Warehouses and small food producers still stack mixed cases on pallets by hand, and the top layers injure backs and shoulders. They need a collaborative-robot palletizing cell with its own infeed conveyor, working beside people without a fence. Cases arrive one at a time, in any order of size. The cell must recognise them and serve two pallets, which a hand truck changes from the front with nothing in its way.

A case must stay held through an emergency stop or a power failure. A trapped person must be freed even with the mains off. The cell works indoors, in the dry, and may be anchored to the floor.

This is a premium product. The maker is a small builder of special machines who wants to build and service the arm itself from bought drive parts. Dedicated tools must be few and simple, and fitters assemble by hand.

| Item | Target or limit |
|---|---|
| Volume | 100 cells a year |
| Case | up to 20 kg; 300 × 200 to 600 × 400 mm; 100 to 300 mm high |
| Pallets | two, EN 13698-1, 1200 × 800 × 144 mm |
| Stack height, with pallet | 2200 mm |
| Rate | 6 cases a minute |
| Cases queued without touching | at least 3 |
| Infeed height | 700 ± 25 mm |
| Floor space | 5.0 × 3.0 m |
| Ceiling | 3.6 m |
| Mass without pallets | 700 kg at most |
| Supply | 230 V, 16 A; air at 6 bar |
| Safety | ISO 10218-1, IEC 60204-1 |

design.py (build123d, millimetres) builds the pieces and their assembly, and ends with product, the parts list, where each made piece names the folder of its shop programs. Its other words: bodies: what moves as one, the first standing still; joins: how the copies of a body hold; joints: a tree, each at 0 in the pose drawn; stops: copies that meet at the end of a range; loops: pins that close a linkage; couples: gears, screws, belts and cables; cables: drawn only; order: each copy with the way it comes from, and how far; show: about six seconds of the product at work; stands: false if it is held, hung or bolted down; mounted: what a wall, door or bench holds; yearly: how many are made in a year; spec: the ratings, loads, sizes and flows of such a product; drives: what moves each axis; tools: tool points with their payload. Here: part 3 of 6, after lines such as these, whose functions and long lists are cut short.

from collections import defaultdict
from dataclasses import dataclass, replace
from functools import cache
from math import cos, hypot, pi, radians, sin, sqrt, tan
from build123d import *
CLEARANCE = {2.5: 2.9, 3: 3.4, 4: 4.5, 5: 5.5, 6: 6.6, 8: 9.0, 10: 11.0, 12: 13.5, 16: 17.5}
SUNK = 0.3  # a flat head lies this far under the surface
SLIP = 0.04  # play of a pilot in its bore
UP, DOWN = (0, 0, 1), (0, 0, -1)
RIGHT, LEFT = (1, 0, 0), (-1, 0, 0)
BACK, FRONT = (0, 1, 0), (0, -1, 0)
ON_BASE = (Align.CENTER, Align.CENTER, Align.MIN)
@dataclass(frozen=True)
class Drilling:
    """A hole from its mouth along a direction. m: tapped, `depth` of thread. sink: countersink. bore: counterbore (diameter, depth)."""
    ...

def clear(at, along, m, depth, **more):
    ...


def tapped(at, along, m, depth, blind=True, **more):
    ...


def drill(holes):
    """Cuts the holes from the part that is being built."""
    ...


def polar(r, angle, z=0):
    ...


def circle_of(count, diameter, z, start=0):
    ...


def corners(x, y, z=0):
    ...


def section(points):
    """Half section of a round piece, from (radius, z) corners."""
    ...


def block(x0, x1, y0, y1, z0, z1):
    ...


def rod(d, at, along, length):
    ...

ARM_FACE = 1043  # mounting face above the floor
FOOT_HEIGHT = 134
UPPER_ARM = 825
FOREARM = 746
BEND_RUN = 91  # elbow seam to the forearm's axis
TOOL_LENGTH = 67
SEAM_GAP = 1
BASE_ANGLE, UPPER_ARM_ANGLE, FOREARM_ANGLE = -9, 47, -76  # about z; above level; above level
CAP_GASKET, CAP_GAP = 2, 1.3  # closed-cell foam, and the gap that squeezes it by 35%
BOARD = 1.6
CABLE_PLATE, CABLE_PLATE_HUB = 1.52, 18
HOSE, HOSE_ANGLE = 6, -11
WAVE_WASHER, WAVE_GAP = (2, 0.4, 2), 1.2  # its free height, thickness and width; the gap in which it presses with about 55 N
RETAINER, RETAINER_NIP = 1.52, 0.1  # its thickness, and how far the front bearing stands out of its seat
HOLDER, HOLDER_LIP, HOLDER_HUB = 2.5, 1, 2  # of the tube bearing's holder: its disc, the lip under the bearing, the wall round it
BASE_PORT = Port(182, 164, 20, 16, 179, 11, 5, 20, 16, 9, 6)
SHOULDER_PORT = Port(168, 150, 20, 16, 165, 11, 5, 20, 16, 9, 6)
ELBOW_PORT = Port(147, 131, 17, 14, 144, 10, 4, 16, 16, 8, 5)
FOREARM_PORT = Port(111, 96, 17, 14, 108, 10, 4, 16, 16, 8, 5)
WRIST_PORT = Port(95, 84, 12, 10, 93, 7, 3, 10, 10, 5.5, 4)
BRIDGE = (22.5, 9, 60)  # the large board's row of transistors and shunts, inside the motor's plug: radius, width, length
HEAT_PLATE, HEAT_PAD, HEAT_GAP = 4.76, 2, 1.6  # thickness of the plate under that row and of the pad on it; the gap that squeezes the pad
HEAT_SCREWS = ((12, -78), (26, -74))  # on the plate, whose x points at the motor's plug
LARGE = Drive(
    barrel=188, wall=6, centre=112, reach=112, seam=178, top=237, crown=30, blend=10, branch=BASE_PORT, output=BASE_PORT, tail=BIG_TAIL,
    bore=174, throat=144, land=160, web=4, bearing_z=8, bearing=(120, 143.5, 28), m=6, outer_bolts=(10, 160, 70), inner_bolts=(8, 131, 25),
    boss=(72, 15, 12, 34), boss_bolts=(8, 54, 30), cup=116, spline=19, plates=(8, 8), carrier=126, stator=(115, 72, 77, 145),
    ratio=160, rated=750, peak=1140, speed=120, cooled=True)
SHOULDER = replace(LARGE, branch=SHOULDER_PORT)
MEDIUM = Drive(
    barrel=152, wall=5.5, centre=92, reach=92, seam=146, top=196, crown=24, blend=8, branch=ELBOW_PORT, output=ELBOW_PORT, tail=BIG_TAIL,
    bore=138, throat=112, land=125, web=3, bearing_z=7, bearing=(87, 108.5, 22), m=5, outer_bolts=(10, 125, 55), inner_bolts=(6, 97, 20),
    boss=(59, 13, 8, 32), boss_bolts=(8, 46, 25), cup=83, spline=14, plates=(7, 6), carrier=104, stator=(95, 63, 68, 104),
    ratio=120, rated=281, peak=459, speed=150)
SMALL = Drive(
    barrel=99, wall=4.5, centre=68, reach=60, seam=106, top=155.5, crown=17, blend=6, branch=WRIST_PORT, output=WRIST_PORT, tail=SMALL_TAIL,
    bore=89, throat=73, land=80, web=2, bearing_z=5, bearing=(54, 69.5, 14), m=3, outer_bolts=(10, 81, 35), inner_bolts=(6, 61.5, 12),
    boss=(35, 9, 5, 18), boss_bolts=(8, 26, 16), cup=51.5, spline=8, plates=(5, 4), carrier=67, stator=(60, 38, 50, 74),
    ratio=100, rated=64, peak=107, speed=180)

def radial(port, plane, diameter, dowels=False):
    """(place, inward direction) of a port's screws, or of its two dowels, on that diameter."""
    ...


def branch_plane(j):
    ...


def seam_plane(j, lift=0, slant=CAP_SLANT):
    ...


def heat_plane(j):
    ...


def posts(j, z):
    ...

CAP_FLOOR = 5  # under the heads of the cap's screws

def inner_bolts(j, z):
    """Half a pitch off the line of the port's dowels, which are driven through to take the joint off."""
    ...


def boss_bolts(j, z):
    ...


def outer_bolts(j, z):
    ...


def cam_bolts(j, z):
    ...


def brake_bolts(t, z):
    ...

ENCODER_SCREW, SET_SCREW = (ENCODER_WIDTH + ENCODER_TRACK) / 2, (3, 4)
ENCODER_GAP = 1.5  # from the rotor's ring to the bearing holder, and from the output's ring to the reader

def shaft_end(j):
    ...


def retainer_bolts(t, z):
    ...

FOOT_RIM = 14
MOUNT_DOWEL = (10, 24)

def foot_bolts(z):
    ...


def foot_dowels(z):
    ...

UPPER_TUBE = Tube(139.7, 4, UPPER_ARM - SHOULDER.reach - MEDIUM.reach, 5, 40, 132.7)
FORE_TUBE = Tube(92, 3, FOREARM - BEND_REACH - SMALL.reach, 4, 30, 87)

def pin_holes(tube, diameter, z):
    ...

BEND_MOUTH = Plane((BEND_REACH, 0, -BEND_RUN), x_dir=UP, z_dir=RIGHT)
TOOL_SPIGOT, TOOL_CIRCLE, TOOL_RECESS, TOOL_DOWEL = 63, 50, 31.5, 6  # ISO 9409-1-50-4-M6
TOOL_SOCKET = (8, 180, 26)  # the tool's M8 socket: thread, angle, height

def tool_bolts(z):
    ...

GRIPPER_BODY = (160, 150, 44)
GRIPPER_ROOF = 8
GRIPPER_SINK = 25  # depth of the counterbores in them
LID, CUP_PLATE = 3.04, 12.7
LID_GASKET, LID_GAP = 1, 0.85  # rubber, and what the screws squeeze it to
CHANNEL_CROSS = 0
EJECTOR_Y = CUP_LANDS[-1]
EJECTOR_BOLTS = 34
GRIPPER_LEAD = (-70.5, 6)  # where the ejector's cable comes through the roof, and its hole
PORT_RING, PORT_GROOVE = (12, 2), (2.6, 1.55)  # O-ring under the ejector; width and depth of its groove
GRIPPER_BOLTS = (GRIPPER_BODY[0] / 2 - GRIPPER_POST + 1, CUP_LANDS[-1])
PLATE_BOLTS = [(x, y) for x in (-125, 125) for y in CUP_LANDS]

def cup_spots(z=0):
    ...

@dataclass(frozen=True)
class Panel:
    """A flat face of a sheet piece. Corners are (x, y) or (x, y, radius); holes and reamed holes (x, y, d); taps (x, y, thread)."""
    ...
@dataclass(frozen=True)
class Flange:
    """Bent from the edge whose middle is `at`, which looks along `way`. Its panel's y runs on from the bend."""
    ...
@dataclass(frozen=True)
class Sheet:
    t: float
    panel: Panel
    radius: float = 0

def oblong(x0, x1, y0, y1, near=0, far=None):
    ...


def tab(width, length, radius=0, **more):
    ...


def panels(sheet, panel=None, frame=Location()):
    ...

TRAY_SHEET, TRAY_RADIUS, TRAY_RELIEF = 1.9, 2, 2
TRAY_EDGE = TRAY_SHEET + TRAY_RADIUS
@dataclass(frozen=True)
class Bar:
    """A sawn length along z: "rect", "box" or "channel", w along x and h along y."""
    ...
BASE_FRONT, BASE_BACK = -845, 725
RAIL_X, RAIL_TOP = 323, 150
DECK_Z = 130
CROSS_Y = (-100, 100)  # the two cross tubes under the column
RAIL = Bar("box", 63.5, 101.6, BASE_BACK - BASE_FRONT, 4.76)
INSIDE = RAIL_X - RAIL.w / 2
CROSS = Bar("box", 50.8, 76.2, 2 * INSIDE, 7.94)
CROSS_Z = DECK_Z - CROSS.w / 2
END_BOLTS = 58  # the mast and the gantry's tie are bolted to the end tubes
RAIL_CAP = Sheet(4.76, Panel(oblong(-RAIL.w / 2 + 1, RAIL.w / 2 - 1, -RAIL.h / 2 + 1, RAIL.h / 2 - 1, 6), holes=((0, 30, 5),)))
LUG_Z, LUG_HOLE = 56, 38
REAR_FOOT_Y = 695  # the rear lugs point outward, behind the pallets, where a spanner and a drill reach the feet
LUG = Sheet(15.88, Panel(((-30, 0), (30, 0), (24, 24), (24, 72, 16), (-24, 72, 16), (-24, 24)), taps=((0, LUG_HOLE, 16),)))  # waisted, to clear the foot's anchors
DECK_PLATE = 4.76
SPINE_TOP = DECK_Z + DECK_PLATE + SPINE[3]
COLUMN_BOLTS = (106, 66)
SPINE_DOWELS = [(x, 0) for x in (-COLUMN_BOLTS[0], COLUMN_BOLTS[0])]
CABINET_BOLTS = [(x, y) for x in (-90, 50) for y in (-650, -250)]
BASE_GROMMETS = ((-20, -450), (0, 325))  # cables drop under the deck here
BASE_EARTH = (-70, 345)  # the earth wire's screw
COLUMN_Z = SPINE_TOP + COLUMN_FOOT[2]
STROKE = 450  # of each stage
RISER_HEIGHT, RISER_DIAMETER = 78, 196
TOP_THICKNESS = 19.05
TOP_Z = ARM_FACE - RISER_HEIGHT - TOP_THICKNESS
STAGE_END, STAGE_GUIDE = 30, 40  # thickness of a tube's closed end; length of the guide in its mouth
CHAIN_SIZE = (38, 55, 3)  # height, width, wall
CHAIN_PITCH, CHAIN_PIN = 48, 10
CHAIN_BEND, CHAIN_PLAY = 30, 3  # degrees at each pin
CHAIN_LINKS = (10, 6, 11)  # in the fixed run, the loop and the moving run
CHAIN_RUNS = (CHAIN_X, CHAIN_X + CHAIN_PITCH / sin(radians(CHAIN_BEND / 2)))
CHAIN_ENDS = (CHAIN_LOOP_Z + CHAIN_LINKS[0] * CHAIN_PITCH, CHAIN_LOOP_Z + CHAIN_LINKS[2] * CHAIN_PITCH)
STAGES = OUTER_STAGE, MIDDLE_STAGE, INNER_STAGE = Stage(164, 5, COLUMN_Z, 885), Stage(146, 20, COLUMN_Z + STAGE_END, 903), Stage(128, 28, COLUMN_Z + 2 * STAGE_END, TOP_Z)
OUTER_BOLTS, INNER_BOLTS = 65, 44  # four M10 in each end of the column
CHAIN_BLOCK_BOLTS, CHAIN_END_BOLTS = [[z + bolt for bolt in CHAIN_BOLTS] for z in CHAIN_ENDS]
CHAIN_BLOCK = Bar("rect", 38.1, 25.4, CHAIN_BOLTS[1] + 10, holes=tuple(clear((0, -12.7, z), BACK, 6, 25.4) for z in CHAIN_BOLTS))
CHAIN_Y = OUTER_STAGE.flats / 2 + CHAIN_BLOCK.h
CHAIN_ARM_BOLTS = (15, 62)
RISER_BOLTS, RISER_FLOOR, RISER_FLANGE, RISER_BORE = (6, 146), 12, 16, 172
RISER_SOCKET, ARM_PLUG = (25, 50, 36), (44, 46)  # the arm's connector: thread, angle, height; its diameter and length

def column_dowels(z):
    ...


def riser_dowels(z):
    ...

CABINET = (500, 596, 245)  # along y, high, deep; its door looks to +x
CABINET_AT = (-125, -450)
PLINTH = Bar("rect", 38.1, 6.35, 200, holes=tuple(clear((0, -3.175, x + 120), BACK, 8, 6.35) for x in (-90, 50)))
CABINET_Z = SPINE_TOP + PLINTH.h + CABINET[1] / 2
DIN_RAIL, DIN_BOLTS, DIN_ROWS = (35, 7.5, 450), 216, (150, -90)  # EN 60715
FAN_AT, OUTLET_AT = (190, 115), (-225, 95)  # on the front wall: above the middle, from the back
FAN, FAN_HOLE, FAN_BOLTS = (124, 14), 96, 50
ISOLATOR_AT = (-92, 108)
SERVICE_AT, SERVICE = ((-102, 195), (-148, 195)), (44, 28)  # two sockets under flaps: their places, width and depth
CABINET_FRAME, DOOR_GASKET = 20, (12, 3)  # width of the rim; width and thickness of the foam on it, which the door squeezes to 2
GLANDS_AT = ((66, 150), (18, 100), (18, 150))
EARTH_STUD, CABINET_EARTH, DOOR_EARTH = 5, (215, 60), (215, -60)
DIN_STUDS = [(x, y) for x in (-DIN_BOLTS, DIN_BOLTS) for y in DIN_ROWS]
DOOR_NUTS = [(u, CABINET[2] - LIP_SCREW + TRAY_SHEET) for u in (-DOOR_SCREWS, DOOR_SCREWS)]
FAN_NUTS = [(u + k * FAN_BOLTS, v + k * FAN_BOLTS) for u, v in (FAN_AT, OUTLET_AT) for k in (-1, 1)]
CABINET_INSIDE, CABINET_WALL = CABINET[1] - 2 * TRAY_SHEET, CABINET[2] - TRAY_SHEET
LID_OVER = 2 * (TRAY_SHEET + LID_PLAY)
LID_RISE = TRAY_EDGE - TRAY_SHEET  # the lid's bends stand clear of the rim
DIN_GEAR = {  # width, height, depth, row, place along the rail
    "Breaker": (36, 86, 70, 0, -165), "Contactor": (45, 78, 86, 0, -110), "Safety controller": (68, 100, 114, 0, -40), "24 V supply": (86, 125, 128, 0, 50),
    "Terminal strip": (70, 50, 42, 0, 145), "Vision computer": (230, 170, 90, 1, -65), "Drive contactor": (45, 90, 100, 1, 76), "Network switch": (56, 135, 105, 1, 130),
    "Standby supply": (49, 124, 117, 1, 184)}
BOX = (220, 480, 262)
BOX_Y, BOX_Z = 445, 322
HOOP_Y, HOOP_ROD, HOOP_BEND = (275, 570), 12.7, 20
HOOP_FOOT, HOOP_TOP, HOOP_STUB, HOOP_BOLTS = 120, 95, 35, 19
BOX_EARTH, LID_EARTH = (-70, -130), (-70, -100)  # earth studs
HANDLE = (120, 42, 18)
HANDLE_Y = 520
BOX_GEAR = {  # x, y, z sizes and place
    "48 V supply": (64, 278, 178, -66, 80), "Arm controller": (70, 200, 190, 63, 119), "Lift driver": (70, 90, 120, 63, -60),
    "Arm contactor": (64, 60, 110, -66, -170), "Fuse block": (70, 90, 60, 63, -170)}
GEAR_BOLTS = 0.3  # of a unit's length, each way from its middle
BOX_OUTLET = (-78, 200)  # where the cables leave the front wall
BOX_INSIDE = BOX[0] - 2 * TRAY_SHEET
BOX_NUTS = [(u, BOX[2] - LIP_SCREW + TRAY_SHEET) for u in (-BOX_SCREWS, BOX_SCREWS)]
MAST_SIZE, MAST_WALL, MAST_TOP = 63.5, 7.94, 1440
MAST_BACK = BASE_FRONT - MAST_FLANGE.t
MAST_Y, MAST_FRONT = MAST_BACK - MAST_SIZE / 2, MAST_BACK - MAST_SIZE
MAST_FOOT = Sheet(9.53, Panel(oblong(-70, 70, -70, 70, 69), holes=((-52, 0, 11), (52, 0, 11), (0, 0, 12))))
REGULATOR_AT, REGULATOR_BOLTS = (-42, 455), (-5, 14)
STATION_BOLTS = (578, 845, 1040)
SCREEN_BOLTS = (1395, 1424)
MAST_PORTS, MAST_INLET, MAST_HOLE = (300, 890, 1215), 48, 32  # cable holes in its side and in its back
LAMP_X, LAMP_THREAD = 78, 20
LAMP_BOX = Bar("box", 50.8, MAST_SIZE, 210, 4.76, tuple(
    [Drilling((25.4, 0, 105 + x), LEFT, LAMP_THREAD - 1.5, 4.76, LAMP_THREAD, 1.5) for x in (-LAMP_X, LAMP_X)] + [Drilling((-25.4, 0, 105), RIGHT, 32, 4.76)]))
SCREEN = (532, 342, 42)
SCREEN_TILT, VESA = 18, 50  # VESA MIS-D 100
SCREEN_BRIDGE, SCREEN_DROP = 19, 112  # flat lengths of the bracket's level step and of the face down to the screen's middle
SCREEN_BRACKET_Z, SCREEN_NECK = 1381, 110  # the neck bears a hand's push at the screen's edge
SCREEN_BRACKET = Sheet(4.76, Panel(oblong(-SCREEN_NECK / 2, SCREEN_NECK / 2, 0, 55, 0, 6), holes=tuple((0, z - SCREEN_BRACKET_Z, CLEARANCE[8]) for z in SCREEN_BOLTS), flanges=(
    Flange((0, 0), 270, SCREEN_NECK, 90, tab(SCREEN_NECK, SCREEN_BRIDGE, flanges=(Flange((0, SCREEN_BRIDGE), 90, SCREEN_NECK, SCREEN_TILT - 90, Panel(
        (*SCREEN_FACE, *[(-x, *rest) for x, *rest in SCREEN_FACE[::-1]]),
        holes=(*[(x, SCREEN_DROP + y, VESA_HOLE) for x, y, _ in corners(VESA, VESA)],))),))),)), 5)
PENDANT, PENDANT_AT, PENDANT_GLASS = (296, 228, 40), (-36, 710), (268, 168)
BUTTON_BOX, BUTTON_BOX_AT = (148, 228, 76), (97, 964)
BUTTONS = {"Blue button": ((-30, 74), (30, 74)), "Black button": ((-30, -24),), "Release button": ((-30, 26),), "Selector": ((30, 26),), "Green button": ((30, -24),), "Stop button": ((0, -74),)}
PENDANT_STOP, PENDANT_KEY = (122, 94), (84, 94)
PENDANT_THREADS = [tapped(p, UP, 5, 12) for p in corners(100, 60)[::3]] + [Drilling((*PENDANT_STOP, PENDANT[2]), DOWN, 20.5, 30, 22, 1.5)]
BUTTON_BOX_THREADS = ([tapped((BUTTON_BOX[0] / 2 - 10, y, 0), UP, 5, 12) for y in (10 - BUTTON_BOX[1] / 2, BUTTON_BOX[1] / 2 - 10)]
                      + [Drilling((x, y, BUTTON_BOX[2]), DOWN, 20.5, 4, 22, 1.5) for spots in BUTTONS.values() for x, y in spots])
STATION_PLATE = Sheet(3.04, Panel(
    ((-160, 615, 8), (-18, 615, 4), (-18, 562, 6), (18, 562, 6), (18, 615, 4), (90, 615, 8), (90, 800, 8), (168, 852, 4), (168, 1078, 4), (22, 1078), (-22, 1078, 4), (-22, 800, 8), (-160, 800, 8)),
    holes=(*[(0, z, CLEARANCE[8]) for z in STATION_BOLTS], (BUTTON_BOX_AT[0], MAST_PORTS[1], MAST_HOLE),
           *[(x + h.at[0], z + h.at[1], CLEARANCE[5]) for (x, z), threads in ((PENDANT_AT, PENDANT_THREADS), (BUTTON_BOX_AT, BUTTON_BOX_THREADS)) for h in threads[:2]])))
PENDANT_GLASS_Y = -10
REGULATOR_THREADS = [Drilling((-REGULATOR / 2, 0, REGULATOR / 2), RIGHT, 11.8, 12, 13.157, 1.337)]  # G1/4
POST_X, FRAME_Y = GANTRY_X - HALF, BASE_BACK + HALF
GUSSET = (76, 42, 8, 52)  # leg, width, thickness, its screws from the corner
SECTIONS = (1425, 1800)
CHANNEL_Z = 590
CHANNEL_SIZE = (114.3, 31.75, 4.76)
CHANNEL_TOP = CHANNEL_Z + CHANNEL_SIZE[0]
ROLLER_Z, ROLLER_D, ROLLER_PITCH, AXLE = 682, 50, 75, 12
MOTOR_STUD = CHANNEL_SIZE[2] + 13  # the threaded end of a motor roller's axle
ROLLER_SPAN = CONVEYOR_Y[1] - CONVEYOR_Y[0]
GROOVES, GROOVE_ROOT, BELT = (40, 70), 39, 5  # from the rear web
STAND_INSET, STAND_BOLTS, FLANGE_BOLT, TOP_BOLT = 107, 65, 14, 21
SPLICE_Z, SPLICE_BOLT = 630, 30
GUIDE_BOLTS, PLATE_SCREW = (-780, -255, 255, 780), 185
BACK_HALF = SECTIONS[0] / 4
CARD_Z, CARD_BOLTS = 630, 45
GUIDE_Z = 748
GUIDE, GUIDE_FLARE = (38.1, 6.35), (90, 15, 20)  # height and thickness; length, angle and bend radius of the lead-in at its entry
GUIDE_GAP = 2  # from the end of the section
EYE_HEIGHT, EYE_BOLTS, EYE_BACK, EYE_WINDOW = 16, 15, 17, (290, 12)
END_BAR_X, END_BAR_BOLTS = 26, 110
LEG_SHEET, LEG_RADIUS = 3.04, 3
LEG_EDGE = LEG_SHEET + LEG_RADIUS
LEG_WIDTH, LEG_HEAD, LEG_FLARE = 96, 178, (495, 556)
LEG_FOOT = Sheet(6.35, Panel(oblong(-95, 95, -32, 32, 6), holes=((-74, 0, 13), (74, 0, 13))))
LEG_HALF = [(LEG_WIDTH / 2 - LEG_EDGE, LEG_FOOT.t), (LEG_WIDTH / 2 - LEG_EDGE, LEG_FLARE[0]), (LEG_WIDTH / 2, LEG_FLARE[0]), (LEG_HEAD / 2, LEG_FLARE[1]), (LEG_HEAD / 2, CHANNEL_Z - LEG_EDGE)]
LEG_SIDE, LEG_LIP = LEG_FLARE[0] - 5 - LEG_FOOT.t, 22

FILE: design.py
LEG = Sheet(LEG_SHEET, Panel((*LEG_HALF, *[(-x, y) for x, y in LEG_HALF[::-1]]), flanges=(
    *[Flange((k * LEG_HALF[0][0], LEG_FOOT.t + LEG_SIDE / 2), 90 - 90 * k, LEG_SIDE, 90, tab(LEG_SIDE, LEG_LIP)) for k in (-1, 1)],
    Flange((0, CHANNEL_Z - LEG_EDGE), 90, LEG_HEAD, 90, tab(LEG_HEAD, CHANNEL_SIZE[1] - LEG_EDGE, 3, holes=tuple(
        (x, CHANNEL_SIZE[1] - FLANGE_BOLT - LEG_EDGE, CLEARANCE[8]) for x in (-STAND_BOLTS, STAND_BOLTS)))))), LEG_RADIUS)
LEG_RIB_Z = LEG_FOOT.t + LEG_SIDE
LEG_RIB_WIDTH, LEG_RIB_HEIGHT = LEG_RADIUS + LEG_LIP, CHANNEL_Z - LEG_SHEET - LEG_RIB_Z
LEG_RIB = Sheet(LEG_SHEET, Panel(((0, 0), (LEG_RIB_WIDTH, 0), (LEG_RIB_WIDTH, LEG_RIB_HEIGHT), (0, LEG_RIB_HEIGHT, LEG_RADIUS + 1))))  # carries a side flange on up to the leg's head
STAND_TIE = Bar("box", 25.4, 88.9, ROLLER_SPAN + 2 * (CHANNEL_SIZE[1] - LEG_SHEET), 3.175, (Drilling((0, -44.45, 100), BACK, 5, 3.175),))
STAND_TIE_Z = 318
SPLICE = Sheet(4.76, Panel(oblong(-62, 62, -22, 22, 6), holes=tuple((x, 0, CLEARANCE[8]) for x in (-SPLICE_BOLT, SPLICE_BOLT))))
GUIDE_BRACKET = Sheet(LEG_SHEET, Panel(oblong(-23, 23, LEG_EDGE, GUIDE_Z - CHANNEL_TOP + 20, 0, 4), holes=((0, GUIDE_Z - CHANNEL_TOP, CLEARANCE[5]),), flanges=(
    Flange((0, LEG_EDGE), 270, 46, 90, tab(46, CHANNEL_SIZE[1] - LEG_EDGE, 4, holes=((0, TOP_BOLT - LEG_EDGE, CLEARANCE[6]),))),)), LEG_RADIUS)
BACK_PLATE_TOP = 833
BACK_PLATE = Sheet(LEG_SHEET, Panel(oblong(0.5 - BACK_HALF, BACK_HALF - 0.5, LEG_EDGE, BACK_PLATE_TOP - CHANNEL_TOP, 0, 3), holes=((-EYE_WINDOW[0], EYE_HEIGHT, EYE_WINDOW[1]),), flanges=(  # in two halves
    Flange((0, LEG_EDGE), 270, 520, 90, tab(520, CHANNEL_SIZE[1] - LEG_EDGE, 4, holes=tuple((x, TOP_BOLT - LEG_EDGE, CLEARANCE[6]) for x in (-PLATE_SCREW, PLATE_SCREW)))),)), LEG_RADIUS)
END_PLATE = Sheet(2.28, Panel(oblong(-30, 45, -ROLLER_SPAN / 2 - CHANNEL_SIZE[1], ROLLER_SPAN / 2 + CHANNEL_SIZE[1], 3), holes=(
    *[(0, k * (ROLLER_SPAN / 2 + TOP_BOLT), CLEARANCE[6]) for k in (-1, 1)], *[(END_BAR_X, k * END_BAR_BOLTS, CLEARANCE[5]) for k in (-1, 1)])))
END_BAR = Bar("rect", 12.7, 25.4, 600, holes=tuple(tapped((6.35, 0, 300 + k * END_BAR_BOLTS), LEFT, 5, 12.7, blind=False) for k in (-1, 1)))  # stiffens the end plate


def guide_corners():
    length, angle, _ = GUIDE_FLARE
    return [(0, (length - GUIDE_GAP) * tan(radians(angle)), GUIDE_GAP), (0, 0, length), (0, 0, SECTIONS[1])]


def guide_holes():
    return [tapped((0, -GUIDE[1] / 2, SECTIONS[1] / 2 + z), BACK, 5, GUIDE[1], blind=False) for z in GUIDE_BOLTS]


@cache
def make_guide_rail():
    """Flat bar along z, whose entry is bent outward."""
    with BuildPart() as rail:
        with BuildLine() as path:
            FilletPolyline(*guide_corners(), radius=GUIDE_FLARE[2])
        with BuildSketch(Plane(path.line @ 0, x_dir=RIGHT, z_dir=path.line % 0)):
            Rectangle(*GUIDE)
        sweep(path=path.line)
        drill(guide_holes())
    return rail.part


@cache
def make_photo_eye():
    """Looks across the rollers, under the guide rail; y is up, and z runs back from the channel's web"""
    front, rear = EYE_BACK - 11, EYE_BACK + 11
    with BuildPart() as eye:
        add([block(-EYE_BOLTS - 6, EYE_BOLTS + 6, 0, 3, front, rear), block(-8, 8, 0, EYE_HEIGHT + 8, front, rear), rod(10, (0, EYE_HEIGHT, front), DOWN, 2)])
        drill([clear((k * EYE_BOLTS, 0, EYE_BACK), BACK, 4, 3) for k in (-1, 1)])
    return eye.part


@cache
def make_roller():
    """Tube with two belt grooves and its two bearings; z runs from the rear web."""
    r, end = ROLLER_D / 2, ROLLER_SPAN - 5
    grooves = [p for z in GROOVES for p in ((r, z - 5), (GROOVE_ROOT / 2, z - 2), (GROOVE_ROOT / 2, z + 2), (r, z + 5))]
    with BuildPart() as roller:
        revolve(section([(AXLE / 2 + 0.03, 5), (r - 2, 5), (r, 7), *grooves, (r, end - 2), (r - 2, end), (AXLE / 2 + 0.03, end), (AXLE / 2 + 0.03, end - 20), (r - 1.5, end - 20),
                         (r - 1.5, 82), (GROOVE_ROOT / 2 - 1.5, 76), (GROOVE_ROOT / 2 - 1.5, 25), (AXLE / 2 + 0.03, 25)]), Axis.Z)
    return roller.part


@cache
def make_axle(motor):
    """A roller's axle with its two spacers; that of a motor roller carries the stator and gear."""
    r, out = AXLE / 2, CHANNEL_SIZE[2] + 3
    with BuildPart() as axle:
        add(rod(AXLE, (0, 0, -out), UP, ROLLER_SPAN + 2 * out))
        add([rod(AXLE + 6, (0, 0, z), UP, 4.8) for z in (0, ROLLER_SPAN - 4.8)])
        if motor:
            add([rod(ROLLER_D - 5, (0, 0, 90), UP, 230), rod(AXLE, (0, 0, 0), DOWN, MOTOR_STUD)])
    return axle.part

@cache
def make_belt():
    """As fitted: 9% longer than it is sold."""
    r = GROOVE_ROOT / 2 + BELT / 2
    with BuildPart() as belt:
        with BuildLine() as path:
            Line((0, -r), (ROLLER_PITCH, -r))
            ThreePointArc((ROLLER_PITCH, -r), (ROLLER_PITCH + r, 0), (ROLLER_PITCH, r))
            Line((ROLLER_PITCH, r), (0, r))
            ThreePointArc((0, r), (-r, 0), (0, -r))
        with BuildSketch(Plane((0, -r, 0), z_dir=RIGHT)):
            Circle(BELT / 2)
        sweep(path=path.line)
    return belt.part


@cache
def make_zone_card():
    """Drives one motor roller"""
    with BuildPart() as card:
        Box(2 * CARD_BOLTS + 16, 44, 4, align=ON_BASE)
        Box(2 * CARD_BOLTS - 16, 44, 22, align=ON_BASE)
        drill([clear((x, 0, 0), UP, 4, 4) for x in (-CARD_BOLTS, CARD_BOLTS)])
    return card.part


PALLET_X, PALLET_Y = 380, -550


@cache
def make_pallet():
    """EUR pallet, EN 13698-1."""
    with BuildPart() as pallet:
        for x, width in ((0, 100), (327.5, 145), (700, 100)):
            add(block(x, x + width, 0, 1200, 0, 22))
            add([block(x, x + width, y, y + 145, 22, 100) for y in (0, 527.5, 1055)])
        add([block(0, 800, y, y + 145, 100, 122) for y in (0, 527.5, 1055)])
        add([block(x, x + width, 0, 1200, 122, 144) for x, width in ((0, 145), (186, 100), (327.5, 145), (514, 100), (655, 145))])
    return pallet.part


# ---------------------------------------------------------------- where each copy stands, what it moves with, and when it goes in

places, bodies, joins, order = defaultdict(list), defaultdict(list, ground=[]), [], []
joints, couples, drives, stops, anchored = [], [], [], [], []
SCREW_NAMES = {"ISO4762": "Cap screw", "ISO7380": "Button screw", "ISO10642": "Flat screw"}
WORLD = Plane.XY


def frame(origin, x, z):
    return Plane(origin, x_dir=x, z_dir=z)


def at(plane, *point):
    return plane.from_local_coords(point)


def toward(plane, way):
    return plane.from_local_coords(tuple(way)) - plane.origin


def inner(plane, origin, x=RIGHT, z=UP):
    """A frame that is given in another frame."""
    return frame(at(plane, *origin), toward(plane, x), toward(plane, z))


def xyz(vector):
    return [round(v, 5) + 0.0 for v in Vector(vector)]


def place(piece, *spots, body="ground"):
    """Notes copies of a piece, and gives their names."""
    names = [f"{piece}-{len(places[piece]) + k + 1}" for k in range(len(spots))]
    places[piece] += [spot.location if isinstance(spot, Plane) else spot for spot in spots]
    bodies[body] += names
    return names


def put(copies, way=UP, travel=50):
    return {"put": copies, "from": xyz(way), "travel": travel}


def turn_in(copies, *moves):
    return {"put": copies, "path": [xyz(move) for move in moves]}


def group(name, *steps):
    order.append({"group": name, "steps": list(steps)})
    return ["@" + name]


def join(kind, first, second):
    joins.extend([a, b, kind] for a in first for b in second)


def screws(standard, m, length, plane, spots, way, body="ground"):
    """Screws whose heads bear at `spots` of the plane and that point along `way`; gives their step."""
    out = -toward(plane, way)
    return put(place(f"{SCREW_NAMES[standard]} M{m}x{length}", *[Plane(at(plane, *p), z_dir=out) for p in spots], body=body), out, length + 2)


def cap_screws(*args, **more):
    return screws("ISO4762", *args, **more)


def button_screws(*args, **more):
    return screws("ISO7380", *args, **more)


def flat_screws(*args, **more):
    return screws("ISO10642", *args, **more)


def nuts(name, plane, spots, way, travel=16):
    """Nuts that stand on `spots` of the plane and rise along `way`; gives their step."""
    out = toward(plane, way)
    return put(place(name, *[Plane(at(plane, *p), x_dir=plane.x_dir, z_dir=out) for p in spots]), out, travel)


def clinch(sheet, name, *seats):
    """Nuts, studs or inserts that are pressed into a sheet."""
    copies = place(name, *seats)
    join("press", sheet, copies)
    return copies


def earth_stud(sheet, plane, spot):
    """Its nut clamps the wire's ring lug on a masked patch; the lug is left out"""
    return [put(clinch(sheet, "Earth stud", inner(plane, (*spot, 0))), -plane.z_dir, 16), nuts("Nut M5", plane, [(*spot, TRAY_SHEET)], UP, 270)]


def cable_entry(sheet, name, mouth):
    return put(clinch(sheet, name, mouth), mouth.z_dir, 14)


def grommets(name, *mouths, travel=14):
    return [put(place(name, mouth), mouth.z_dir, travel) for mouth in mouths]


# Base and mast
rails = place("Side rail", *[frame((x, BASE_BACK, RAIL_TOP - RAIL.h / 2), RIGHT, FRONT) for x in (-RAIL_X, RAIL_X)])
ends = place("End tube", frame((-INSIDE, BASE_FRONT + CROSS.h / 2, CROSS_Z), UP, RIGHT), frame((INSIDE, BASE_BACK - CROSS.h / 2, CROSS_Z), UP, LEFT))
crosses = place("Cross tube", *[frame((-INSIDE, y, CROSS_Z), UP, RIGHT) for y in CROSS_Y])
rail_caps = place("Rail cap", *[frame((x, BASE_FRONT, RAIL_TOP - RAIL.h / 2), RIGHT, FRONT) for x in (-RAIL_X, RAIL_X)])
lug_frames = ([frame((x, BASE_FRONT - RAIL_CAP.t, LUG_Z), LEFT, UP) for x in (-RAIL_X, RAIL_X)]
              + [frame((k * (RAIL_X + RAIL.w / 2), REAR_FOOT_Y, LUG_Z), (0, -k, 0), UP) for k in (-1, 1)])
lugs = place("Foot lug", *lug_frames)
deck = place("Deck", Pos(0, 0, DECK_Z))
spine = place("Spine", Pos(0, 0, DECK_Z + DECK_PLATE))
hoops = place("Hoop", *[Pos(0, y, SPINE_TOP) for y in HOOP_Y])
base_feet = place("Levelling foot", *[inner(p, (0, LUG_HOLE, -LUG_Z)) for p in lug_frames])
nut_seats = [inner(p, (0, LUG_HOLE, LUG.t)) for p in lug_frames]
foot_nuts, foot_caps = place("Nut M16", *nut_seats), place("Foot cap", *nut_seats)
for nut, cap in zip(foot_nuts, foot_caps):
    join("press", [nut], [cap])
join("weld", rails, ends + crosses + deck)
join("weld", deck, crosses)
join("weld", spine, deck + hoops)
for k in (0, 1):
    join("weld", [rail_caps[k]], [rails[k], lugs[k]])
    join("weld", [rails[k]], [lugs[k + 2]])
base = group("base", put(ends + crosses), put(rails[:1], LEFT), put(rails[1:], RIGHT), put(rail_caps, FRONT), put(lugs[:2], FRONT), put(lugs[2:], DOWN),
             put(deck), put(spine), put(hoops), put(base_feet, DOWN, 130), put(foot_nuts, UP, 60), put(foot_caps, UP, 60),
             *grommets("Deck bush", *[Plane((*spot, SPINE_TOP)) for spot in BASE_GROMMETS], travel=30), button_screws(6, 12, WORLD, [(*BASE_EARTH, SPINE_TOP)], DOWN))
order.append(put(base))
anchored += base_feet

mast = place("Mast", Pos(0, MAST_Y, MAST_FOOT.t))
mast_foot = place("Mast foot", Pos(0, MAST_Y, 0))
mast_flange = place("Mast flange", frame((0, BASE_FRONT, CROSS_Z), RIGHT, FRONT))
LAMP_Z = MAST_TOP + LAMP_BOX.w
lamp_box = place("Lamp box", frame((-LAMP_BOX.length / 2, MAST_Y, MAST_TOP + LAMP_BOX.w / 2), UP, RIGHT))
lamp_caps = place("Lamp box cap", *[frame((k * LAMP_BOX.length / 2, MAST_Y, MAST_TOP + LAMP_BOX.w / 2), UP, (k, 0, 0)) for k in (-1, 1)])
join("weld", mast, mast_foot + mast_flange + lamp_box)
join("weld", lamp_box, lamp_caps)
anchored += mast_foot
mast_grommets = grommets("Mast grommet", Plane((0, MAST_BACK, MAST_INLET), z_dir=BACK), *[Plane((MAST_SIZE / 2, MAST_Y, z), z_dir=RIGHT) for z in MAST_PORTS])
order += [put(group("mast", put(mast), put(mast_foot, DOWN), put(mast_flange, BACK), put(lamp_box), put(lamp_caps[:1], LEFT), put(lamp_caps[1:], RIGHT), *mast_grommets), FRONT),
          cap_screws(8, 25, WORLD, [(x, MAST_BACK, CROSS_Z) for x in (-END_BOLTS, END_BOLTS)], BACK)]

# Lifting column
MIDDLE, TOP = "middle stage", "column top"
tubes = [place(name, Pos(0, 0, stage.z0), body=body)[0] for name, stage, body in zip(("Outer tube", "Middle tube", "Inner tube"), STAGES, ("ground", MIDDLE, TOP))]


def mount_dowels(seat, spots, body, way=UP):
    """A dowel and a diamond pin, its lands square to the line between them, are pressed halfway into the face that lies at `spots` and looks along `way`."""
    first, second = (Vector(spot) - Vector(way) * MOUNT_DOWEL[1] / 2 for spot in spots)
    pins = place("Dowel 10x24", frame(first, RIGHT, way), body=body) + place("Diamond pin", frame(second, second - first, way), body=body)
    join("press", seat, pins)
    return put(pins, way, 20)


def fit_column_end(name, z, face, way, bolts, body):
    """A plate at the height z, doweled and screwed to the end of the column, whose face looks along `way`."""
    plate = place(name, Pos(0, 0, z), body=body)
    return [put(group(name.lower(), put(plate), mount_dowels(plate, column_dowels(face), body, -Vector(way))), way),
            cap_screws(10, 25, WORLD, corners(bolts, bolts, face + way[2] * (TOP_THICKNESS - 11)), -Vector(way), body=body)]


column = group("column", put(tubes), *fit_column_end("Column plate", SPINE_TOP, COLUMN_Z, DOWN, OUTER_BOLTS, "ground"), *fit_column_end("Head plate", TOP_Z, TOP_Z, UP, INNER_BOLTS, TOP))
RISER = WORLD.offset(ARM_FACE - RISER_HEIGHT)
riser = place("Riser", RISER, body=TOP)
ARM_SOCKET = inner(RISER, polar(RISER_DIAMETER / 2 - 3, *RISER_SOCKET[1:]), polar(1, RISER_SOCKET[1] + 90), polar(1, RISER_SOCKET[1]))


def chain_bend(k):
    """The angle at the pin k, with the column down."""
    return CHAIN_BEND * min(1, max(0, CHAIN_LINKS[1] / 2 + 0.5 - abs(k - CHAIN_LINKS[0] - CHAIN_LINKS[1] / 2)))


# The energy chain is bolted to the column and to its head, and rolls between them.
heading, pin, CHAIN, chain = -90, Vector(CHAIN_RUNS[0], CHAIN_Y, CHAIN_ENDS[0]), [], []
for k in range(sum(CHAIN_LINKS)):
    heading, name = heading + chain_bend(k), f"chain link {k + 1}"
    link = frame(pin, (cos(radians(heading)), 0, sin(radians(heading))), BACK)
    chain += place("Chain outer link" if k % 2 else "Chain inner link", link, body=name)
    joints.append({"name": name, "type": "hinge", "on": CHAIN[-1][0] if k else "ground", "moves": name, "at": xyz(pin), "axis": FRONT,
                   "range": [-CHAIN_PLAY - chain_bend(k), CHAIN_BEND + CHAIN_PLAY - chain_bend(k)], "limp": True})
    CHAIN.append((name, link))
    pin = at(link, CHAIN_PITCH, 0, 0)
chain += place("Chain bracket", frame(CHAIN[0][1].origin, UP, BACK)) + place("Chain bracket", frame(pin, UP, BACK), body=TOP)
loops = [{"between": [CHAIN[-1][0], TOP], "at": xyz(pin), "axis": FRONT}]
order += [
    mount_dowels(spine, [(*p, SPINE_TOP) for p in SPINE_DOWELS], "ground"), put(column), cap_screws(10, 35, WORLD, corners(*COLUMN_BOLTS, COLUMN_Z), DOWN),
    mount_dowels(["Head plate-1"], riser_dowels(RISER.origin.Z), TOP), put(riser), cap_screws(10, 30, RISER, circle_of(*RISER_BOLTS, RISER_FLOOR), DOWN, body=TOP),
    put(place("Arm connector", ARM_SOCKET, body=TOP), ARM_SOCKET.z_dir),
    put(place("Chain arm", frame((0, CHAIN_Y, TOP_Z + TOP_THICKNESS / 2), RIGHT, FRONT), body=TOP), BACK),
    button_screws(6, 16, WORLD, [(x, CHAIN_Y, TOP_Z + TOP_THICKNESS / 2) for x in CHAIN_ARM_BOLTS], FRONT, body=TOP),
    put(place("Chain block", Pos(CHAIN_RUNS[0], CHAIN_Y - CHAIN_BLOCK.h / 2, CHAIN_ENDS[0])), BACK), {"put": chain, "in_place": "threaded"},  # its links snap together
    button_screws(6, 35, WORLD, [(CHAIN_RUNS[0], CHAIN_Y + CHAIN_SIZE[2], z) for z in CHAIN_BLOCK_BOLTS], FRONT),
    button_screws(6, 10, WORLD, [(CHAIN_RUNS[1], CHAIN_Y + CHAIN_SIZE[2], z) for z in CHAIN_END_BOLTS], FRONT, body=TOP)]
# Each stage lifts 1200 N. The stretched arm tilts the column with 750 N m and J1 twists it with up to 1140 N m, both within its rating.
for name, on, moves, pair in (("lift 1", "ground", MIDDLE, tubes[:2]), ("lift 2", MIDDLE, TOP, tubes[1:])):
    joints.append({"name": name, "type": "slide", "on": on, "moves": moves, "at": [0, 0, OUTER_STAGE.z1 - STAGE_GUIDE], "axis": UP, "range": [0, STROKE]})
    stops += [{"joint": name, "at": end, "between": pair[::-1]} for end in (0, STROKE)]
    drives.append({"joint": name, "by": pair, "rated": 2500, "peak": 4000, "speed": 40, "brake": True})
joints[-1]["after"] = {"lift 1": 0}  # both stages may run together; run alone, the upper one has the lower on its brake


# Arm
def fit_heat_plate(seat, body):
    """Screwed to the housing's ledge on heat paste; the board presses on its self-adhesive pad."""
    plate, pad = place("Heat plate", seat, body=body), place("Heat pad", inner(seat, (BRIDGE[0], 0, HEAT_PLATE + (HEAT_GAP - HEAT_PAD) / 2)), body=body)
    join("glue", plate, pad)
    return [put(plate, seat.z_dir, 60), button_screws(4, 12, seat, [(*p, HEAT_PLATE) for p in HEAT_SCREWS], DOWN, body=body), put(pad, seat.z_dir, 60)]


def fit_joint(name, size, j, plane, housing, case, output, socket):
    """One joint module, built aside. `case` is the body of its housing, `output` that of its flange, which is turned to the holes of `socket`."""
    t, rotor, z, tail = j.tail, name + " rotor", plane.z_dir, "Small" if j is SMALL else "Large"
    level = lambda height: plane.offset(height)
    turned = frame(plane.origin, socket.x_dir, z)
    part = lambda piece, body, height=0, prefix=size: place(f"{prefix} {piece}", (turned if body == output else plane).offset(height), body=body)
    bearing = lambda number, height, body=rotor: place(f"Bearing {number} inner", level(height), body=body) + place(f"Bearing {number} outer", level(height), body=case)
    numbers = ("6805", "6804", "6702") if j is SMALL else ("6808", "6807", "6705")

    spline, cup, cam = part("circular spline", case), part("flexspline", output), part("wave generator", rotor)
    shaft, flange, magnets = part("rotor shaft", rotor), part("front flange", case), part("rotor", rotor)
    tube_seal = place(f"{tail} tube seal", inner(plane, (0, 0, j.gear_end - 4 + t.tube_seal[1]), z=DOWN), body=rotor)
    spindle = group(name + " shaft", put(shaft), put(tube_seal, -z, 10))
    shaft_seal = place(f"{tail} shaft seal", inner(plane, (0, 0, j.seal_z + 0.5 + t.seal[2]), z=DOWN), body=case)  # its lip faces the gear's grease
    front, rear = bearing(numbers[0], j.front_bearing_z), bearing(numbers[1], j.floor)
    gear = group(name + " gear", put(spline + cup + cam), put(spindle, z, 20), cap_screws(t.cam_m, t.cam_screw, plane, cam_bolts(j, j.gear_end + t.flange_width), DOWN, body=rotor),
                 put(flange, z, 160), put(shaft_seal, z, 150), put(front, z, 150), put(part("retainer", case, j.rotor_z, tail), z, 150),
                 button_screws(3, 8, plane, retainer_bolts(t, j.rotor_z + RETAINER), DOWN, body=case), put(magnets, z, 150), put(rear, z, 50))
    carrier, stator = part("motor carrier", case), part("stator", case)
    washer = part("wave washer", case, j.floor + t.rear_bearing[3] + WAVE_GAP / 2, tail)
    motor = group(name + " motor", put(carrier), put(washer, -z, 110), put(stator, -z, 100))
    hub, tube = part("output flange", output), part("cable tube", output)
    out = group(name + " output", put(hub), put(tube, z, 30))

    shell, lip_seal = place(housing, plane, body=case), part("output seal", case, 0.5)
    brake, disc = [part(piece, body, j.back, "Base" if name == "J1" else size) for piece, body in (("brake", case), ("brake disc", rotor))]
    holder, tube_bearing = part("bearing holder", case, j.holder_z, tail), bearing(numbers[2], j.holder_z + HOLDER_LIP, output)
    steady = group(name + " holder", put(holder), put(tube_bearing, z, 10))
    cooling = fit_heat_plate(inner(plane, heat_plane(j).origin, heat_plane(j).x_dir), case) if j.cooled else []
    rings = []
    for kind, body, seat, tip in (("motor", rotor, inner(plane, (0, 0, shaft_end(j)), z=DOWN), t.flats - SLIP), ("output", output, level(j.levels[1] + BOARD + ENCODER_GAP), t.tube)):
        screw = inner(seat, (-tip / 2 - SET_SCREW[1], 0, ENCODER_SCREW), UP, LEFT)
        rings.append([put(place(f"{tail} {kind} encoder ring", seat, body=body), z, 70), put(place("Set screw M3x4", screw, body=body), screw.z_dir, 6)])
    standoffs = [put(place(f"Standoff {length}", *[inner(plane, p) for p in posts(j, height)], body=case), z, 60)
                 for length, height in zip(t.standoffs, (j.levels[0], j.levels[1] + BOARD, j.levels[2] + BOARD))]
    spider, swivel = part("cable plate", case, j.levels[3], tail), place("Hose swivel", inner(plane, (0, 0, j.levels[3] + CABLE_PLATE), polar(1, HOSE_ANGLE)), body=case)
    seam = seam_plane(j, (CAP_GAP - CAP_GASKET) / 2)
    module = group(
        name, put(shell), put(motor, -z, 180), put(gear, -z, 200), put(part("roller outer ring", case) + part("roller inner ring", output), -z, 60),
        cap_screws(j.m, j.outer_bolts[2], plane, outer_bolts(j, j.bearing_z + j.m + 0.5), UP, body=case), put(lip_seal, -z, 20), put(out, -z, 220),
        cap_screws(j.m, j.inner_bolts[2], turned, inner_bolts(j, -j.web), UP, body=output), cap_screws(j.boss[2], j.boss_bolts[2], turned, boss_bolts(j, -j.web), UP, body=output),
        put(brake + disc, z, 90), cap_screws(t.brake_m, t.brake_screw, plane, brake_bolts(t, j.levels[0]), DOWN, body=case), *rings[0],
        standoffs[0], put(steady, z, 60), put(part("encoder reader", case, j.levels[1], tail), z, 60), *rings[1],
        standoffs[1], *cooling, put(part("drive board", case, j.levels[2], tail), z, 60), standoffs[2], put(spider, z, 40), put(swivel, z, 20),
        put(place(f"{size} cap gasket", inner(plane, seam.origin, seam.x_dir, seam.z_dir), body=case), z, 100), put(part("cap", case), z, 110),
        cap_screws(3, 12, plane, posts(j, j.levels[3] + CABLE_PLATE + CAP_FLOOR), DOWN, body=case))
    for kind, first, second in (("press", shaft, [front[0], rear[0], *tube_seal]), ("press", flange, [front[1], *shaft_seal]), ("press", shell, lip_seal), ("press", hub, tube),
                                ("glue", shaft, magnets), ("glue", carrier, stator), ("glue", holder, tube_bearing[1:]), ("clamp", spider, swivel)):  # the swivel by its own bulkhead nut
        join(kind, first, second)
    return module, rotor, stator + magnets, cam + cup, shell, hub


def cross_pins(name, spots, through, body):
    """Dowels that are pressed in flush, each from its own side."""
    pins = [place(name, Plane(p, z_dir=way), body=body) for p, way in spots]
    join("press", sum(pins, []), through)
    return [put(pin, -Vector(way), 20) for pin, (_, way) in zip(pins, spots)]


def close_port(port, plane, body, band, pair):
    """Dowels a socket to its spigot, drives its radial screws and stretches its band over them."""
    seats = port.rebate - 2 * SUNK
    steps = cross_pins(f"Dowel {port.dowel}x{port.length}", radial(port, plane, seats, True), pair, body)
    steps += [flat_screws(port.m, port.length, WORLD, [p], way, body=body) | {"travel": 2.5 * port.length} for p, way in radial(port, plane, seats)]
    return steps + [{"put": place(band, plane.offset(-port.band), body=body), "in_place": "opened"}]  # it waits on its link, and is pulled over them


def mouth(j, plane):
    branch = branch_plane(j)
    return inner(plane, branch.origin, branch.x_dir, branch.z_dir)


ARM = frame((0, 0, ARM_FACE), polar(1, BASE_ANGLE), UP)
UPPER, FORE = [toward(ARM, (0, cos(radians(a)), sin(radians(a)))) for a in (UPPER_ARM_ANGLE, FOREARM_ANGLE)]
FOOT_MOUTH = ARM.offset(FOOT_HEIGHT)
J1 = inner(ARM, (0, 0, FOOT_HEIGHT + SEAM_GAP), LEFT)
J2 = frame(at(J1, LARGE.reach + SEAM_GAP, 0, LARGE.centre), UPPER, -ARM.x_dir)
J3 = frame(at(J2, UPPER_ARM, 0, SHOULDER.centre - MEDIUM.centre), -UPPER, -ARM.x_dir)
BEND = frame(at(J3, 0, 0, -SEAM_GAP), FORE, -ARM.x_dir)
J4 = frame(at(BEND, FOREARM, 0, SMALL.centre - BEND_RUN), -FORE, ARM.x_dir)
J5 = frame(at(J4, 0, 0, -SEAM_GAP - SMALL.reach) + ARM.y_dir * SMALL.centre, ARM.x_dir, -ARM.y_dir)
J6 = frame(at(J5, 0, 0, -SEAM_GAP - SMALL.reach) - ARM.z_dir * SMALL.centre, -ARM.y_dir, UP)
TOOL = frame(at(J6, 0, 0, -SEAM_GAP - TOOL_LENGTH), ARM.x_dir, UP)
FORE_MOUTH = inner(BEND, BEND_MOUTH.origin, BEND_MOUTH.x_dir, BEND_MOUTH.z_dir)
LINKS = (TOP, "shoulder", "upper arm", "forearm", "wrist 1", "wrist 2", "tool")
# name, size, drive, frame, housing, axis, angle from the zero pose, half range; the first two housings turn with the next link
AXES = (("J1", "Large", LARGE, J1, "Base housing", ARM.z_dir, BASE_ANGLE, 360), ("J2", "Large", SHOULDER, J2, "Shoulder housing", ARM.x_dir, UPPER_ARM_ANGLE - 90, 360),
        ("J3", "Medium", MEDIUM, J3, "Elbow housing", ARM.x_dir, FOREARM_ANGLE - UPPER_ARM_ANGLE, 165), ("J4", "Small", SMALL, J4, "Wrist housing", ARM.x_dir, -FOREARM_ANGLE, 360),
        ("J5", "Small", SMALL, J5, "Wrist housing", ARM.y_dir, 0, 360), ("J6", "Small", SMALL, J6, "Wrist housing", ARM.z_dir, 0, 360))
SOCKETS = (WORLD, mouth(LARGE, J1), BEND, mouth(SMALL, J5), mouth(SMALL, J6), TOOL)
modules, shells, hubs, SIDES = [], [], [], []
for k, (name, size, j, plane, housing, axis, angle, swing) in enumerate(AXES):
    case, output = LINKS[k:k + 2][::-1] if k < 2 else LINKS[k:k + 2]
    module, rotor, motor, gear, shell, hub = fit_joint(name, size, j, plane, housing, case, output, SOCKETS[k])
    modules.append(module)
    shells.append(shell)
    hubs.append(hub)
    SIDES.append((case, output))
    joints += [{"name": name, "type": "hinge", "on": LINKS[k], "moves": LINKS[k + 1], "at": xyz(plane.origin), "axis": xyz(axis), "range": [-swing - angle, swing - angle]},
               {"name": rotor, "type": "hinge", "on": case, "moves": rotor, "at": xyz(plane.origin), "axis": xyz(axis)}]
    couples.append({"follows": rotor, "drive": name, "ratio": j.ratio if k < 2 else -j.ratio, "between": gear, "unit": True})
    drives.append({"joint": name, "by": motor, "rated": j.rated, "peak": j.peak, "speed": j.speed, "brake": True})


def fit_tube(name, tube, near, far, end_names, body):
    pipe, collars, steps = place(name, near.offset(tube.collar), body=body), [], []
    for end_name, plane in zip(end_names, (near, far)):
        collars.append(place(end_name, plane, body=body))
        join("glue", pipe, collars[-1])
        spots = [(at(plane, *hole.at), toward(plane, hole.along)) for hole in pin_holes(tube, tube.d - 2 * SUNK, tube.collar + tube.plug / 2)]
        steps += [put(collars[-1], -plane.z_dir, 60), *cross_pins("Dowel 4x8", spots, pipe + collars[-1], body)]
    return group(name.lower(), put(pipe), *steps), collars


upper_tube, upper_ends = fit_tube("Upper arm tube", UPPER_TUBE, mouth(SHOULDER, J2), mouth(MEDIUM, J3), ("Shoulder tube end", "Elbow tube end"), "upper arm")
fore_tube, fore_ends = fit_tube("Forearm tube", FORE_TUBE, FORE_MOUTH, mouth(SMALL, J4), ("Bend tube end", "Wrist tube end"), "forearm")
foot, bend = place("Foot", inner(WORLD, ARM.origin), body=TOP), place("Elbow bend", BEND, body="forearm")
TOOL_MOUTH = TOOL.offset(TOOL_LENGTH)
tool_flange = place("Tool flange", TOOL, body="tool")
dowel = place("Dowel 6x16", inner(TOOL, (TOOL_CIRCLE / 2, 0, -6)), body="tool")
join("press", tool_flange, dowel)
TOOL_PLUG = Plane(at(TOOL, *polar(WRIST_PORT.outer / 2 - 1, *TOOL_SOCKET[1:])), z_dir=toward(TOOL, polar(1, TOOL_SOCKET[1])))
order += [
    mount_dowels(riser, foot_dowels(ARM_FACE), TOP), put(foot), cap_screws(10, 30, WORLD, foot_bolts(ARM_FACE + FOOT_RIM), DOWN, body=TOP),
    put(modules[0]), *close_port(BASE_PORT, inner(WORLD, FOOT_MOUTH.origin), TOP, "Large band", foot + hubs[0]),
    put(modules[1], J2.z_dir), *close_port(BASE_PORT, mouth(LARGE, J1), "shoulder", "Large band", shells[0] + hubs[1]),
    put(upper_tube, UPPER), *close_port(SHOULDER_PORT, mouth(SHOULDER, J2), "upper arm", "Shoulder tube band", shells[1] + upper_ends[0]),
    put(modules[2], UPPER), *close_port(ELBOW_PORT, mouth(MEDIUM, J3), "upper arm", "Elbow tube band", shells[2] + upper_ends[1]),
    put(bend, ARM.x_dir), *close_port(ELBOW_PORT, BEND, "forearm", "Elbow band", bend + hubs[2]),
    put(fore_tube, FORE), *close_port(FOREARM_PORT, FORE_MOUTH, "forearm", "Bend tube band", bend + fore_ends[0]),
    put(modules[3], FORE), *close_port(WRIST_PORT, mouth(SMALL, J4), "forearm", "Wrist tube band", shells[3] + fore_ends[1]),
    put(modules[4], -J4.z_dir), *close_port(WRIST_PORT, mouth(SMALL, J5), "wrist 1", "Wrist band", shells[4] + hubs[3]),
    put(modules[5], -J5.z_dir), *close_port(WRIST_PORT, mouth(SMALL, J6), "wrist 2", "Wrist band", shells[5] + hubs[4]),
    put(tool_flange, DOWN), *close_port(WRIST_PORT, TOOL_MOUTH, "tool", "Wrist band", tool_flange + hubs[5]),
    put(dowel, DOWN, 14), put(place("Tool connector", TOOL_PLUG, body="tool"), TOOL_PLUG.z_dir, 10)]

# Gripper
LID_Z = -GRIPPER_BODY[2] - LID
CUP_Z = LID_Z - LID_GAP - CUP_PLATE
manifold = group(
    "manifold", put(place("Cup plate", TOOL.offset(CUP_Z), body="tool")), put(place("Gripper gasket", TOOL.offset(LID_Z - (LID_GAP + LID_GASKET) / 2), body="tool")),
    put(place("Gripper lid", TOOL.offset(LID_Z), body="tool")), cap_screws(5, 16, TOOL, [(x, y, LID_Z + LID) for x, y in PLATE_BOLTS], DOWN, body="tool"),
    put(place("Port ring", inner(TOOL, (CHANNEL_CROSS, EJECTOR_Y, LID_Z + LID + PORT_GROOVE[1] / 2)), body="tool")),
    put(place("Ejector", inner(TOOL, (CHANNEL_CROSS, EJECTOR_Y, LID_Z + LID)), body="tool")),
    cap_screws(5, 20, TOOL, [(x, EJECTOR_Y, LID_Z + LID + 8) for x in (-EJECTOR_BOLTS, EJECTOR_BOLTS)], DOWN, body="tool"),
    put(place("Bellows cup", *[inner(TOOL, p) for p in cup_spots(CUP_Z)], body="tool"), DOWN, 10))
gripper = group("gripper body", put(place("Gripper body", TOOL, body="tool")), put(place("Gripper grommet", inner(TOOL, (GRIPPER_LEAD[0], 0, 0)), body="tool"), UP, 14))
order += [put(gripper, DOWN, 20), cap_screws(6, 20, TOOL, tool_bolts(-GRIPPER_ROOF), UP, body="tool"),
          put(manifold, DOWN, 40), cap_screws(5, 35, TOOL, corners(*GRIPPER_BOLTS, -GRIPPER_SINK), DOWN, body="tool")]

# Cabinet and controller box
CAB = frame((*CABINET_AT, CABINET_Z), BACK, RIGHT)
CABINET_FRONT = CABINET_AT[1] - CABINET[0] / 2
on_front = lambda spot: frame((CABINET_AT[0] + spot[1], CABINET_FRONT, CABINET_Z + spot[0]), RIGHT, FRONT)
cabinet, rim = place("Cabinet", CAB), place("Cabinet rim", CAB.offset(CABINET_WALL))
bottom, roof = [place(name, inner(CAB, (0, y, 0), z=FRONT)) for name, y in (("Cabinet floor", -CABINET_INSIDE / 2), ("Cabinet roof", CABINET[1] / 2))]
join("weld", cabinet + rim, bottom + roof)
join("weld", cabinet, rim)
din_rails = place("DIN rail", *[inner(CAB, (0, y, TRAY_SHEET)) for y in DIN_ROWS])
on_wall = lambda k, u, v: Plane(at(CAB, k * (CABINET[0] / 2 - TRAY_SHEET), u, v), z_dir=(0, -k, 0))
steps = [put(clinch(cabinet, "Rail stud", *[inner(CAB, (*spot, 0)) for spot in DIN_STUDS]), LEFT, 14), *earth_stud(cabinet, CAB, CABINET_EARTH),
         *[turn_in(clinch(cabinet, "Clinch nut", *[on_wall(k, *spot) for spot in spots]), (0, -10 * k, 0), (260, 0, 0)) for k, spots in ((1, DOOR_NUTS), (-1, DOOR_NUTS + FAN_NUTS))],
         put(bottom, DOWN), put(roof), put(rim, RIGHT),
         cable_entry(bottom, "Cabinet entry", Plane((*BASE_GROMMETS[0], SPINE_TOP + PLINTH.h), z_dir=DOWN))]
for row, rail in enumerate(din_rails):
    units = []
    for name, (*_, on_row, x) in DIN_GEAR.items():
        if on_row == row:
            units += place(name, inner(CAB, (x, DIN_ROWS[row], TRAY_SHEET)))
    join("clamp", [rail], units)  # by their own spring clips, which also snap on from the front
    steps.append(put(group(f"rail {row + 1}", put([rail]), put(units, BACK, DIN_RAIL[2])), RIGHT, 260))
steps.append(nuts("Nut M4", CAB, [(*spot, TRAY_SHEET + 1) for spot in DIN_STUDS], UP, 260))
for name, spot in (("Filter fan", FAN_AT), ("Outlet filter", OUTLET_AT)):
    steps += [put(place(name, on_front(spot)), FRONT), button_screws(4, 10, on_front(spot), [(k * FAN_BOLTS, k * FAN_BOLTS, 6) for k in (-1, 1)], DOWN)]
switches, glands = place("Isolator", on_front(ISOLATOR_AT)) + place("Service socket", *map(on_front, SERVICE_AT)), place("Cable gland", *map(on_front, GLANDS_AT))
join("clamp", cabinet, switches)  # by their own ring nuts, which are left out
gland_nuts = place("Gland nut", *[on_front(spot).offset(-TRAY_SHEET - 5) for spot in GLANDS_AT])
wired = group("cabinet", put(cabinet), *steps, put(glands + switches, FRONT), turn_in(gland_nuts, (0, 20, 0), (260, 0, 0)))
DOOR = frame((CABINET_AT[0] + CABINET[2] + TRAY_EDGE, CABINET_AT[1], CABINET_Z), BACK, LEFT)
door, gasket = place("Cabinet door", DOOR), place("Door gasket", CAB.offset(CABINET[2] + (LID_RISE - DOOR_GASKET[1]) / 2))
join("glue", door, gasket)
door = group("door", put(door), put(gasket, LEFT), *earth_stud(door, DOOR, DOOR_EARTH))

order += [put(place("Plinth bar", *[frame((-120, y, SPINE_TOP + PLINTH.h / 2), BACK, RIGHT) for y in sorted({y for _, y in CABINET_BOLTS})])), put(wired, RIGHT, 300),
          turn_in(cap_screws(8, 20, WORLD, [(x, y, SPINE_TOP + PLINTH.h + TRAY_SHEET) for x, y in CABINET_BOLTS], DOWN)["put"], (0, 0, 45), (260, 0, 0)),
          put(door, RIGHT, 40),
          *[button_screws(4, 8, CAB, [(k * (CABINET[0] + LID_OVER) / 2, *spot) for spot in DOOR_NUTS], (-k, 0, 0)) for k in (-1, 1)]]

CASE = frame((0, BOX_Y, BOX_Z), RIGHT, UP)
LID_TOP = BOX_Z + BOX[2] + TRAY_EDGE
BOX_TOP = frame((0, BOX_Y, LID_TOP), LEFT, DOWN)
lid = place("Box lid", BOX_TOP)
lid = group("box lid", put(lid), *earth_stud(lid, BOX_TOP, LID_EARTH), put(place("Handle", Pos(0, HANDLE_Y, LID_TOP))),
            button_screws(5, 12, WORLD, [(x, HANDLE_Y, LID_TOP - TRAY_SHEET) for x in (-HANDLE[0] / 2, HANDLE[0] / 2)], UP))
floor, sides = place("Controller box", CASE), place("Box side", *[inner(CASE, (k * BOX_INSIDE / 2, 0, 0), (0, k, 0), (k, 0, 0)) for k in (-1, 1)])
join("weld", floor, sides)
box_entries = [cable_entry(floor, "Box floor entry", Plane((*BASE_GROMMETS[1], BOX_Z), z_dir=DOWN)),
               cable_entry(floor, "Box wall entry", Plane((BOX_OUTLET[0], BOX_Y - BOX[1] / 2, BOX_Z + BOX_OUTLET[1]), z_dir=FRONT))]
box_nuts = [turn_in(clinch([side], "Clinch nut", *[Plane(at(CASE, k * BOX_INSIDE / 2, *spot), z_dir=(-k, 0, 0)) for spot in BOX_NUTS]), (-10 * k, 0, 0), (0, 0, 40)) for k, side in zip((-1, 1), sides)]
order += [put(group("controller box", put(floor), put(sides[:1], LEFT), put(sides[1:], RIGHT), *box_nuts, *earth_stud(floor, CASE, BOX_EARTH), *box_entries)),
          button_screws(5, 12, WORLD, [(x, y, BOX_Z + TRAY_SHEET) for x in (-HOOP_BOLTS, HOOP_BOLTS) for y in HOOP_Y], DOWN) | {"travel": 280},
          put([place(name, inner(CASE, (x, y, TRAY_SHEET)))[0] for name, (*_, x, y) in BOX_GEAR.items()], UP, 280),
          button_screws(4, 8, CASE, [(x, y + k * GEAR_BOLTS * length, 0) for _, length, _, x, y in BOX_GEAR.values() for k in (-1, 1)], UP), put(lid),
          *[button_screws(4, 8, CASE, [(k * (BOX[0] + LID_OVER) / 2, *spot) for spot in BOX_NUTS], (-k, 0, 0)) for k in (-1, 1)]]

# Operator's gear
FACE = frame((0, MAST_FRONT, 0), RIGHT, FRONT)
BRACKET = inner(FACE, (0, SCREEN_BRACKET_Z, 0))
VESA_FACE = inner(Plane(BRACKET.location * list(panels(SCREEN_BRACKET))[-1][1]), (0, SCREEN_DROP, SCREEN_BRACKET.t), LEFT, UP)
PENDANT_BACK, BUTTONS_BACK = [inner(FACE, (*spot, STATION_PLATE.t)) for spot in (PENDANT_AT, BUTTON_BOX_AT)]
FILTER = inner(FACE, (*REGULATOR_AT, 0))
regulator = place("Filter regulator", FILTER) + place("Regulator knob", FILTER)
join("press", regulator[:1], regulator[1:])  # one bought unit, whose knob is pulled to turn and pushed to lock
station = group(
    "station", put(place("Station plate", FACE)), *grommets("Station grommet", inner(FACE, (BUTTON_BOX_AT[0], MAST_PORTS[1], STATION_PLATE.t))),
    put(place("Pendant", PENDANT_BACK) + place("Pendant glass", inner(PENDANT_BACK, (0, PENDANT_GLASS_Y, PENDANT[2] - 2))) + place("Pendant key", inner(PENDANT_BACK, (*PENDANT_KEY, PENDANT[2]))), FRONT),
    put(place("Button box", BUTTONS_BACK), FRONT),
    *[button_screws(5, 12, back, [(*h.at[:2], -STATION_PLATE.t) for h in threads[:2]], UP) for back, threads in ((PENDANT_BACK, PENDANT_THREADS), (BUTTONS_BACK, BUTTON_BOX_THREADS))])
order += [
    put(place("Screen bracket", BRACKET), FRONT), button_screws(8, 14, FACE, [(0, z, SCREEN_BRACKET.t) for z in SCREEN_BOLTS], DOWN),
    put(place("Screen", VESA_FACE) + place("Screen glass", VESA_FACE.offset(SCREEN[2] - 2)), VESA_FACE.z_dir), button_screws(4, 12, VESA_FACE, corners(VESA, VESA, -SCREEN_BRACKET.t), UP),
    put(station, FRONT), button_screws(8, 12, FACE, [(0, z, STATION_PLATE.t) for z in STATION_BOLTS], DOWN),
    put([name for kind, spots in BUTTONS.items() for name in place(kind, *[inner(BUTTONS_BACK, (*p, BUTTON_BOX[2])) for p in spots])]
        + place("Pendant stop", inner(PENDANT_BACK, (*PENDANT_STOP, PENDANT[2]))), FRONT, 35),
    *[put(place("Lamp base", Pos(x, MAST_Y, LAMP_Z)) + place("Lamp lens", Pos(x, MAST_Y, LAMP_Z))) for x in (-LAMP_X, LAMP_X)],
    put(regulator, FRONT),
    cap_screws(6, 12, FACE, [(REGULATOR_BOLTS[0], REGULATOR_AT[1] + k * REGULATOR_BOLTS[1], 6) for k in (-1, 1)], DOWN),
    put(place("Air valve", inner(FILTER, REGULATOR_THREADS[0].at, UP, LEFT)), LEFT)]


# Gantry
slot_nuts, gantry, radars = defaultdict(list), [], []


def slot_nut(strut, spot, out):
    """A nut in the slot of that strut, under the point `spot` of its face."""
    slot_nuts[strut].extend(place("Slot nut", frame(spot, struts[strut][2].z_dir, out)))


def sideways(steps, corner):
    """What is fitted under the conveyor comes in from the left."""
    under = corner[1] > FRAME_Y and corner[2] < CHANNEL_Z
    return [turn_in(step["put"], Vector(step["from"]) * 70, Vector(LEFT) * 200) if under else step for step in steps]


def fit_gusset(corner, first, a, second, b):
    """In the corner between the strut `first`, which runs along a, and `second`, which runs along b."""
    plane, (_, _, t, bolt) = frame(corner, a, Vector(a).cross(Vector(b))), GUSSET
    slot_nut(first, at(plane, bolt, 0, 0), b)
    slot_nut(second, at(plane, 0, bolt, 0), a)
    steps = [put(place("Gusset", plane), (Vector(a) + Vector(b)).normalized(), 30), cap_screws(8, 20, plane, [(bolt, t, 0)], FRONT), cap_screws(8, 20, plane, [(t, bolt, 0)], LEFT)]
    gantry.extend(sideways(steps, corner))


def brace_frame(leg, corner, a, b):
    a, b = Vector(a), Vector(b)
    return frame(Vector(corner) + a * leg, (a + b).normalized(), (b - a).normalized())
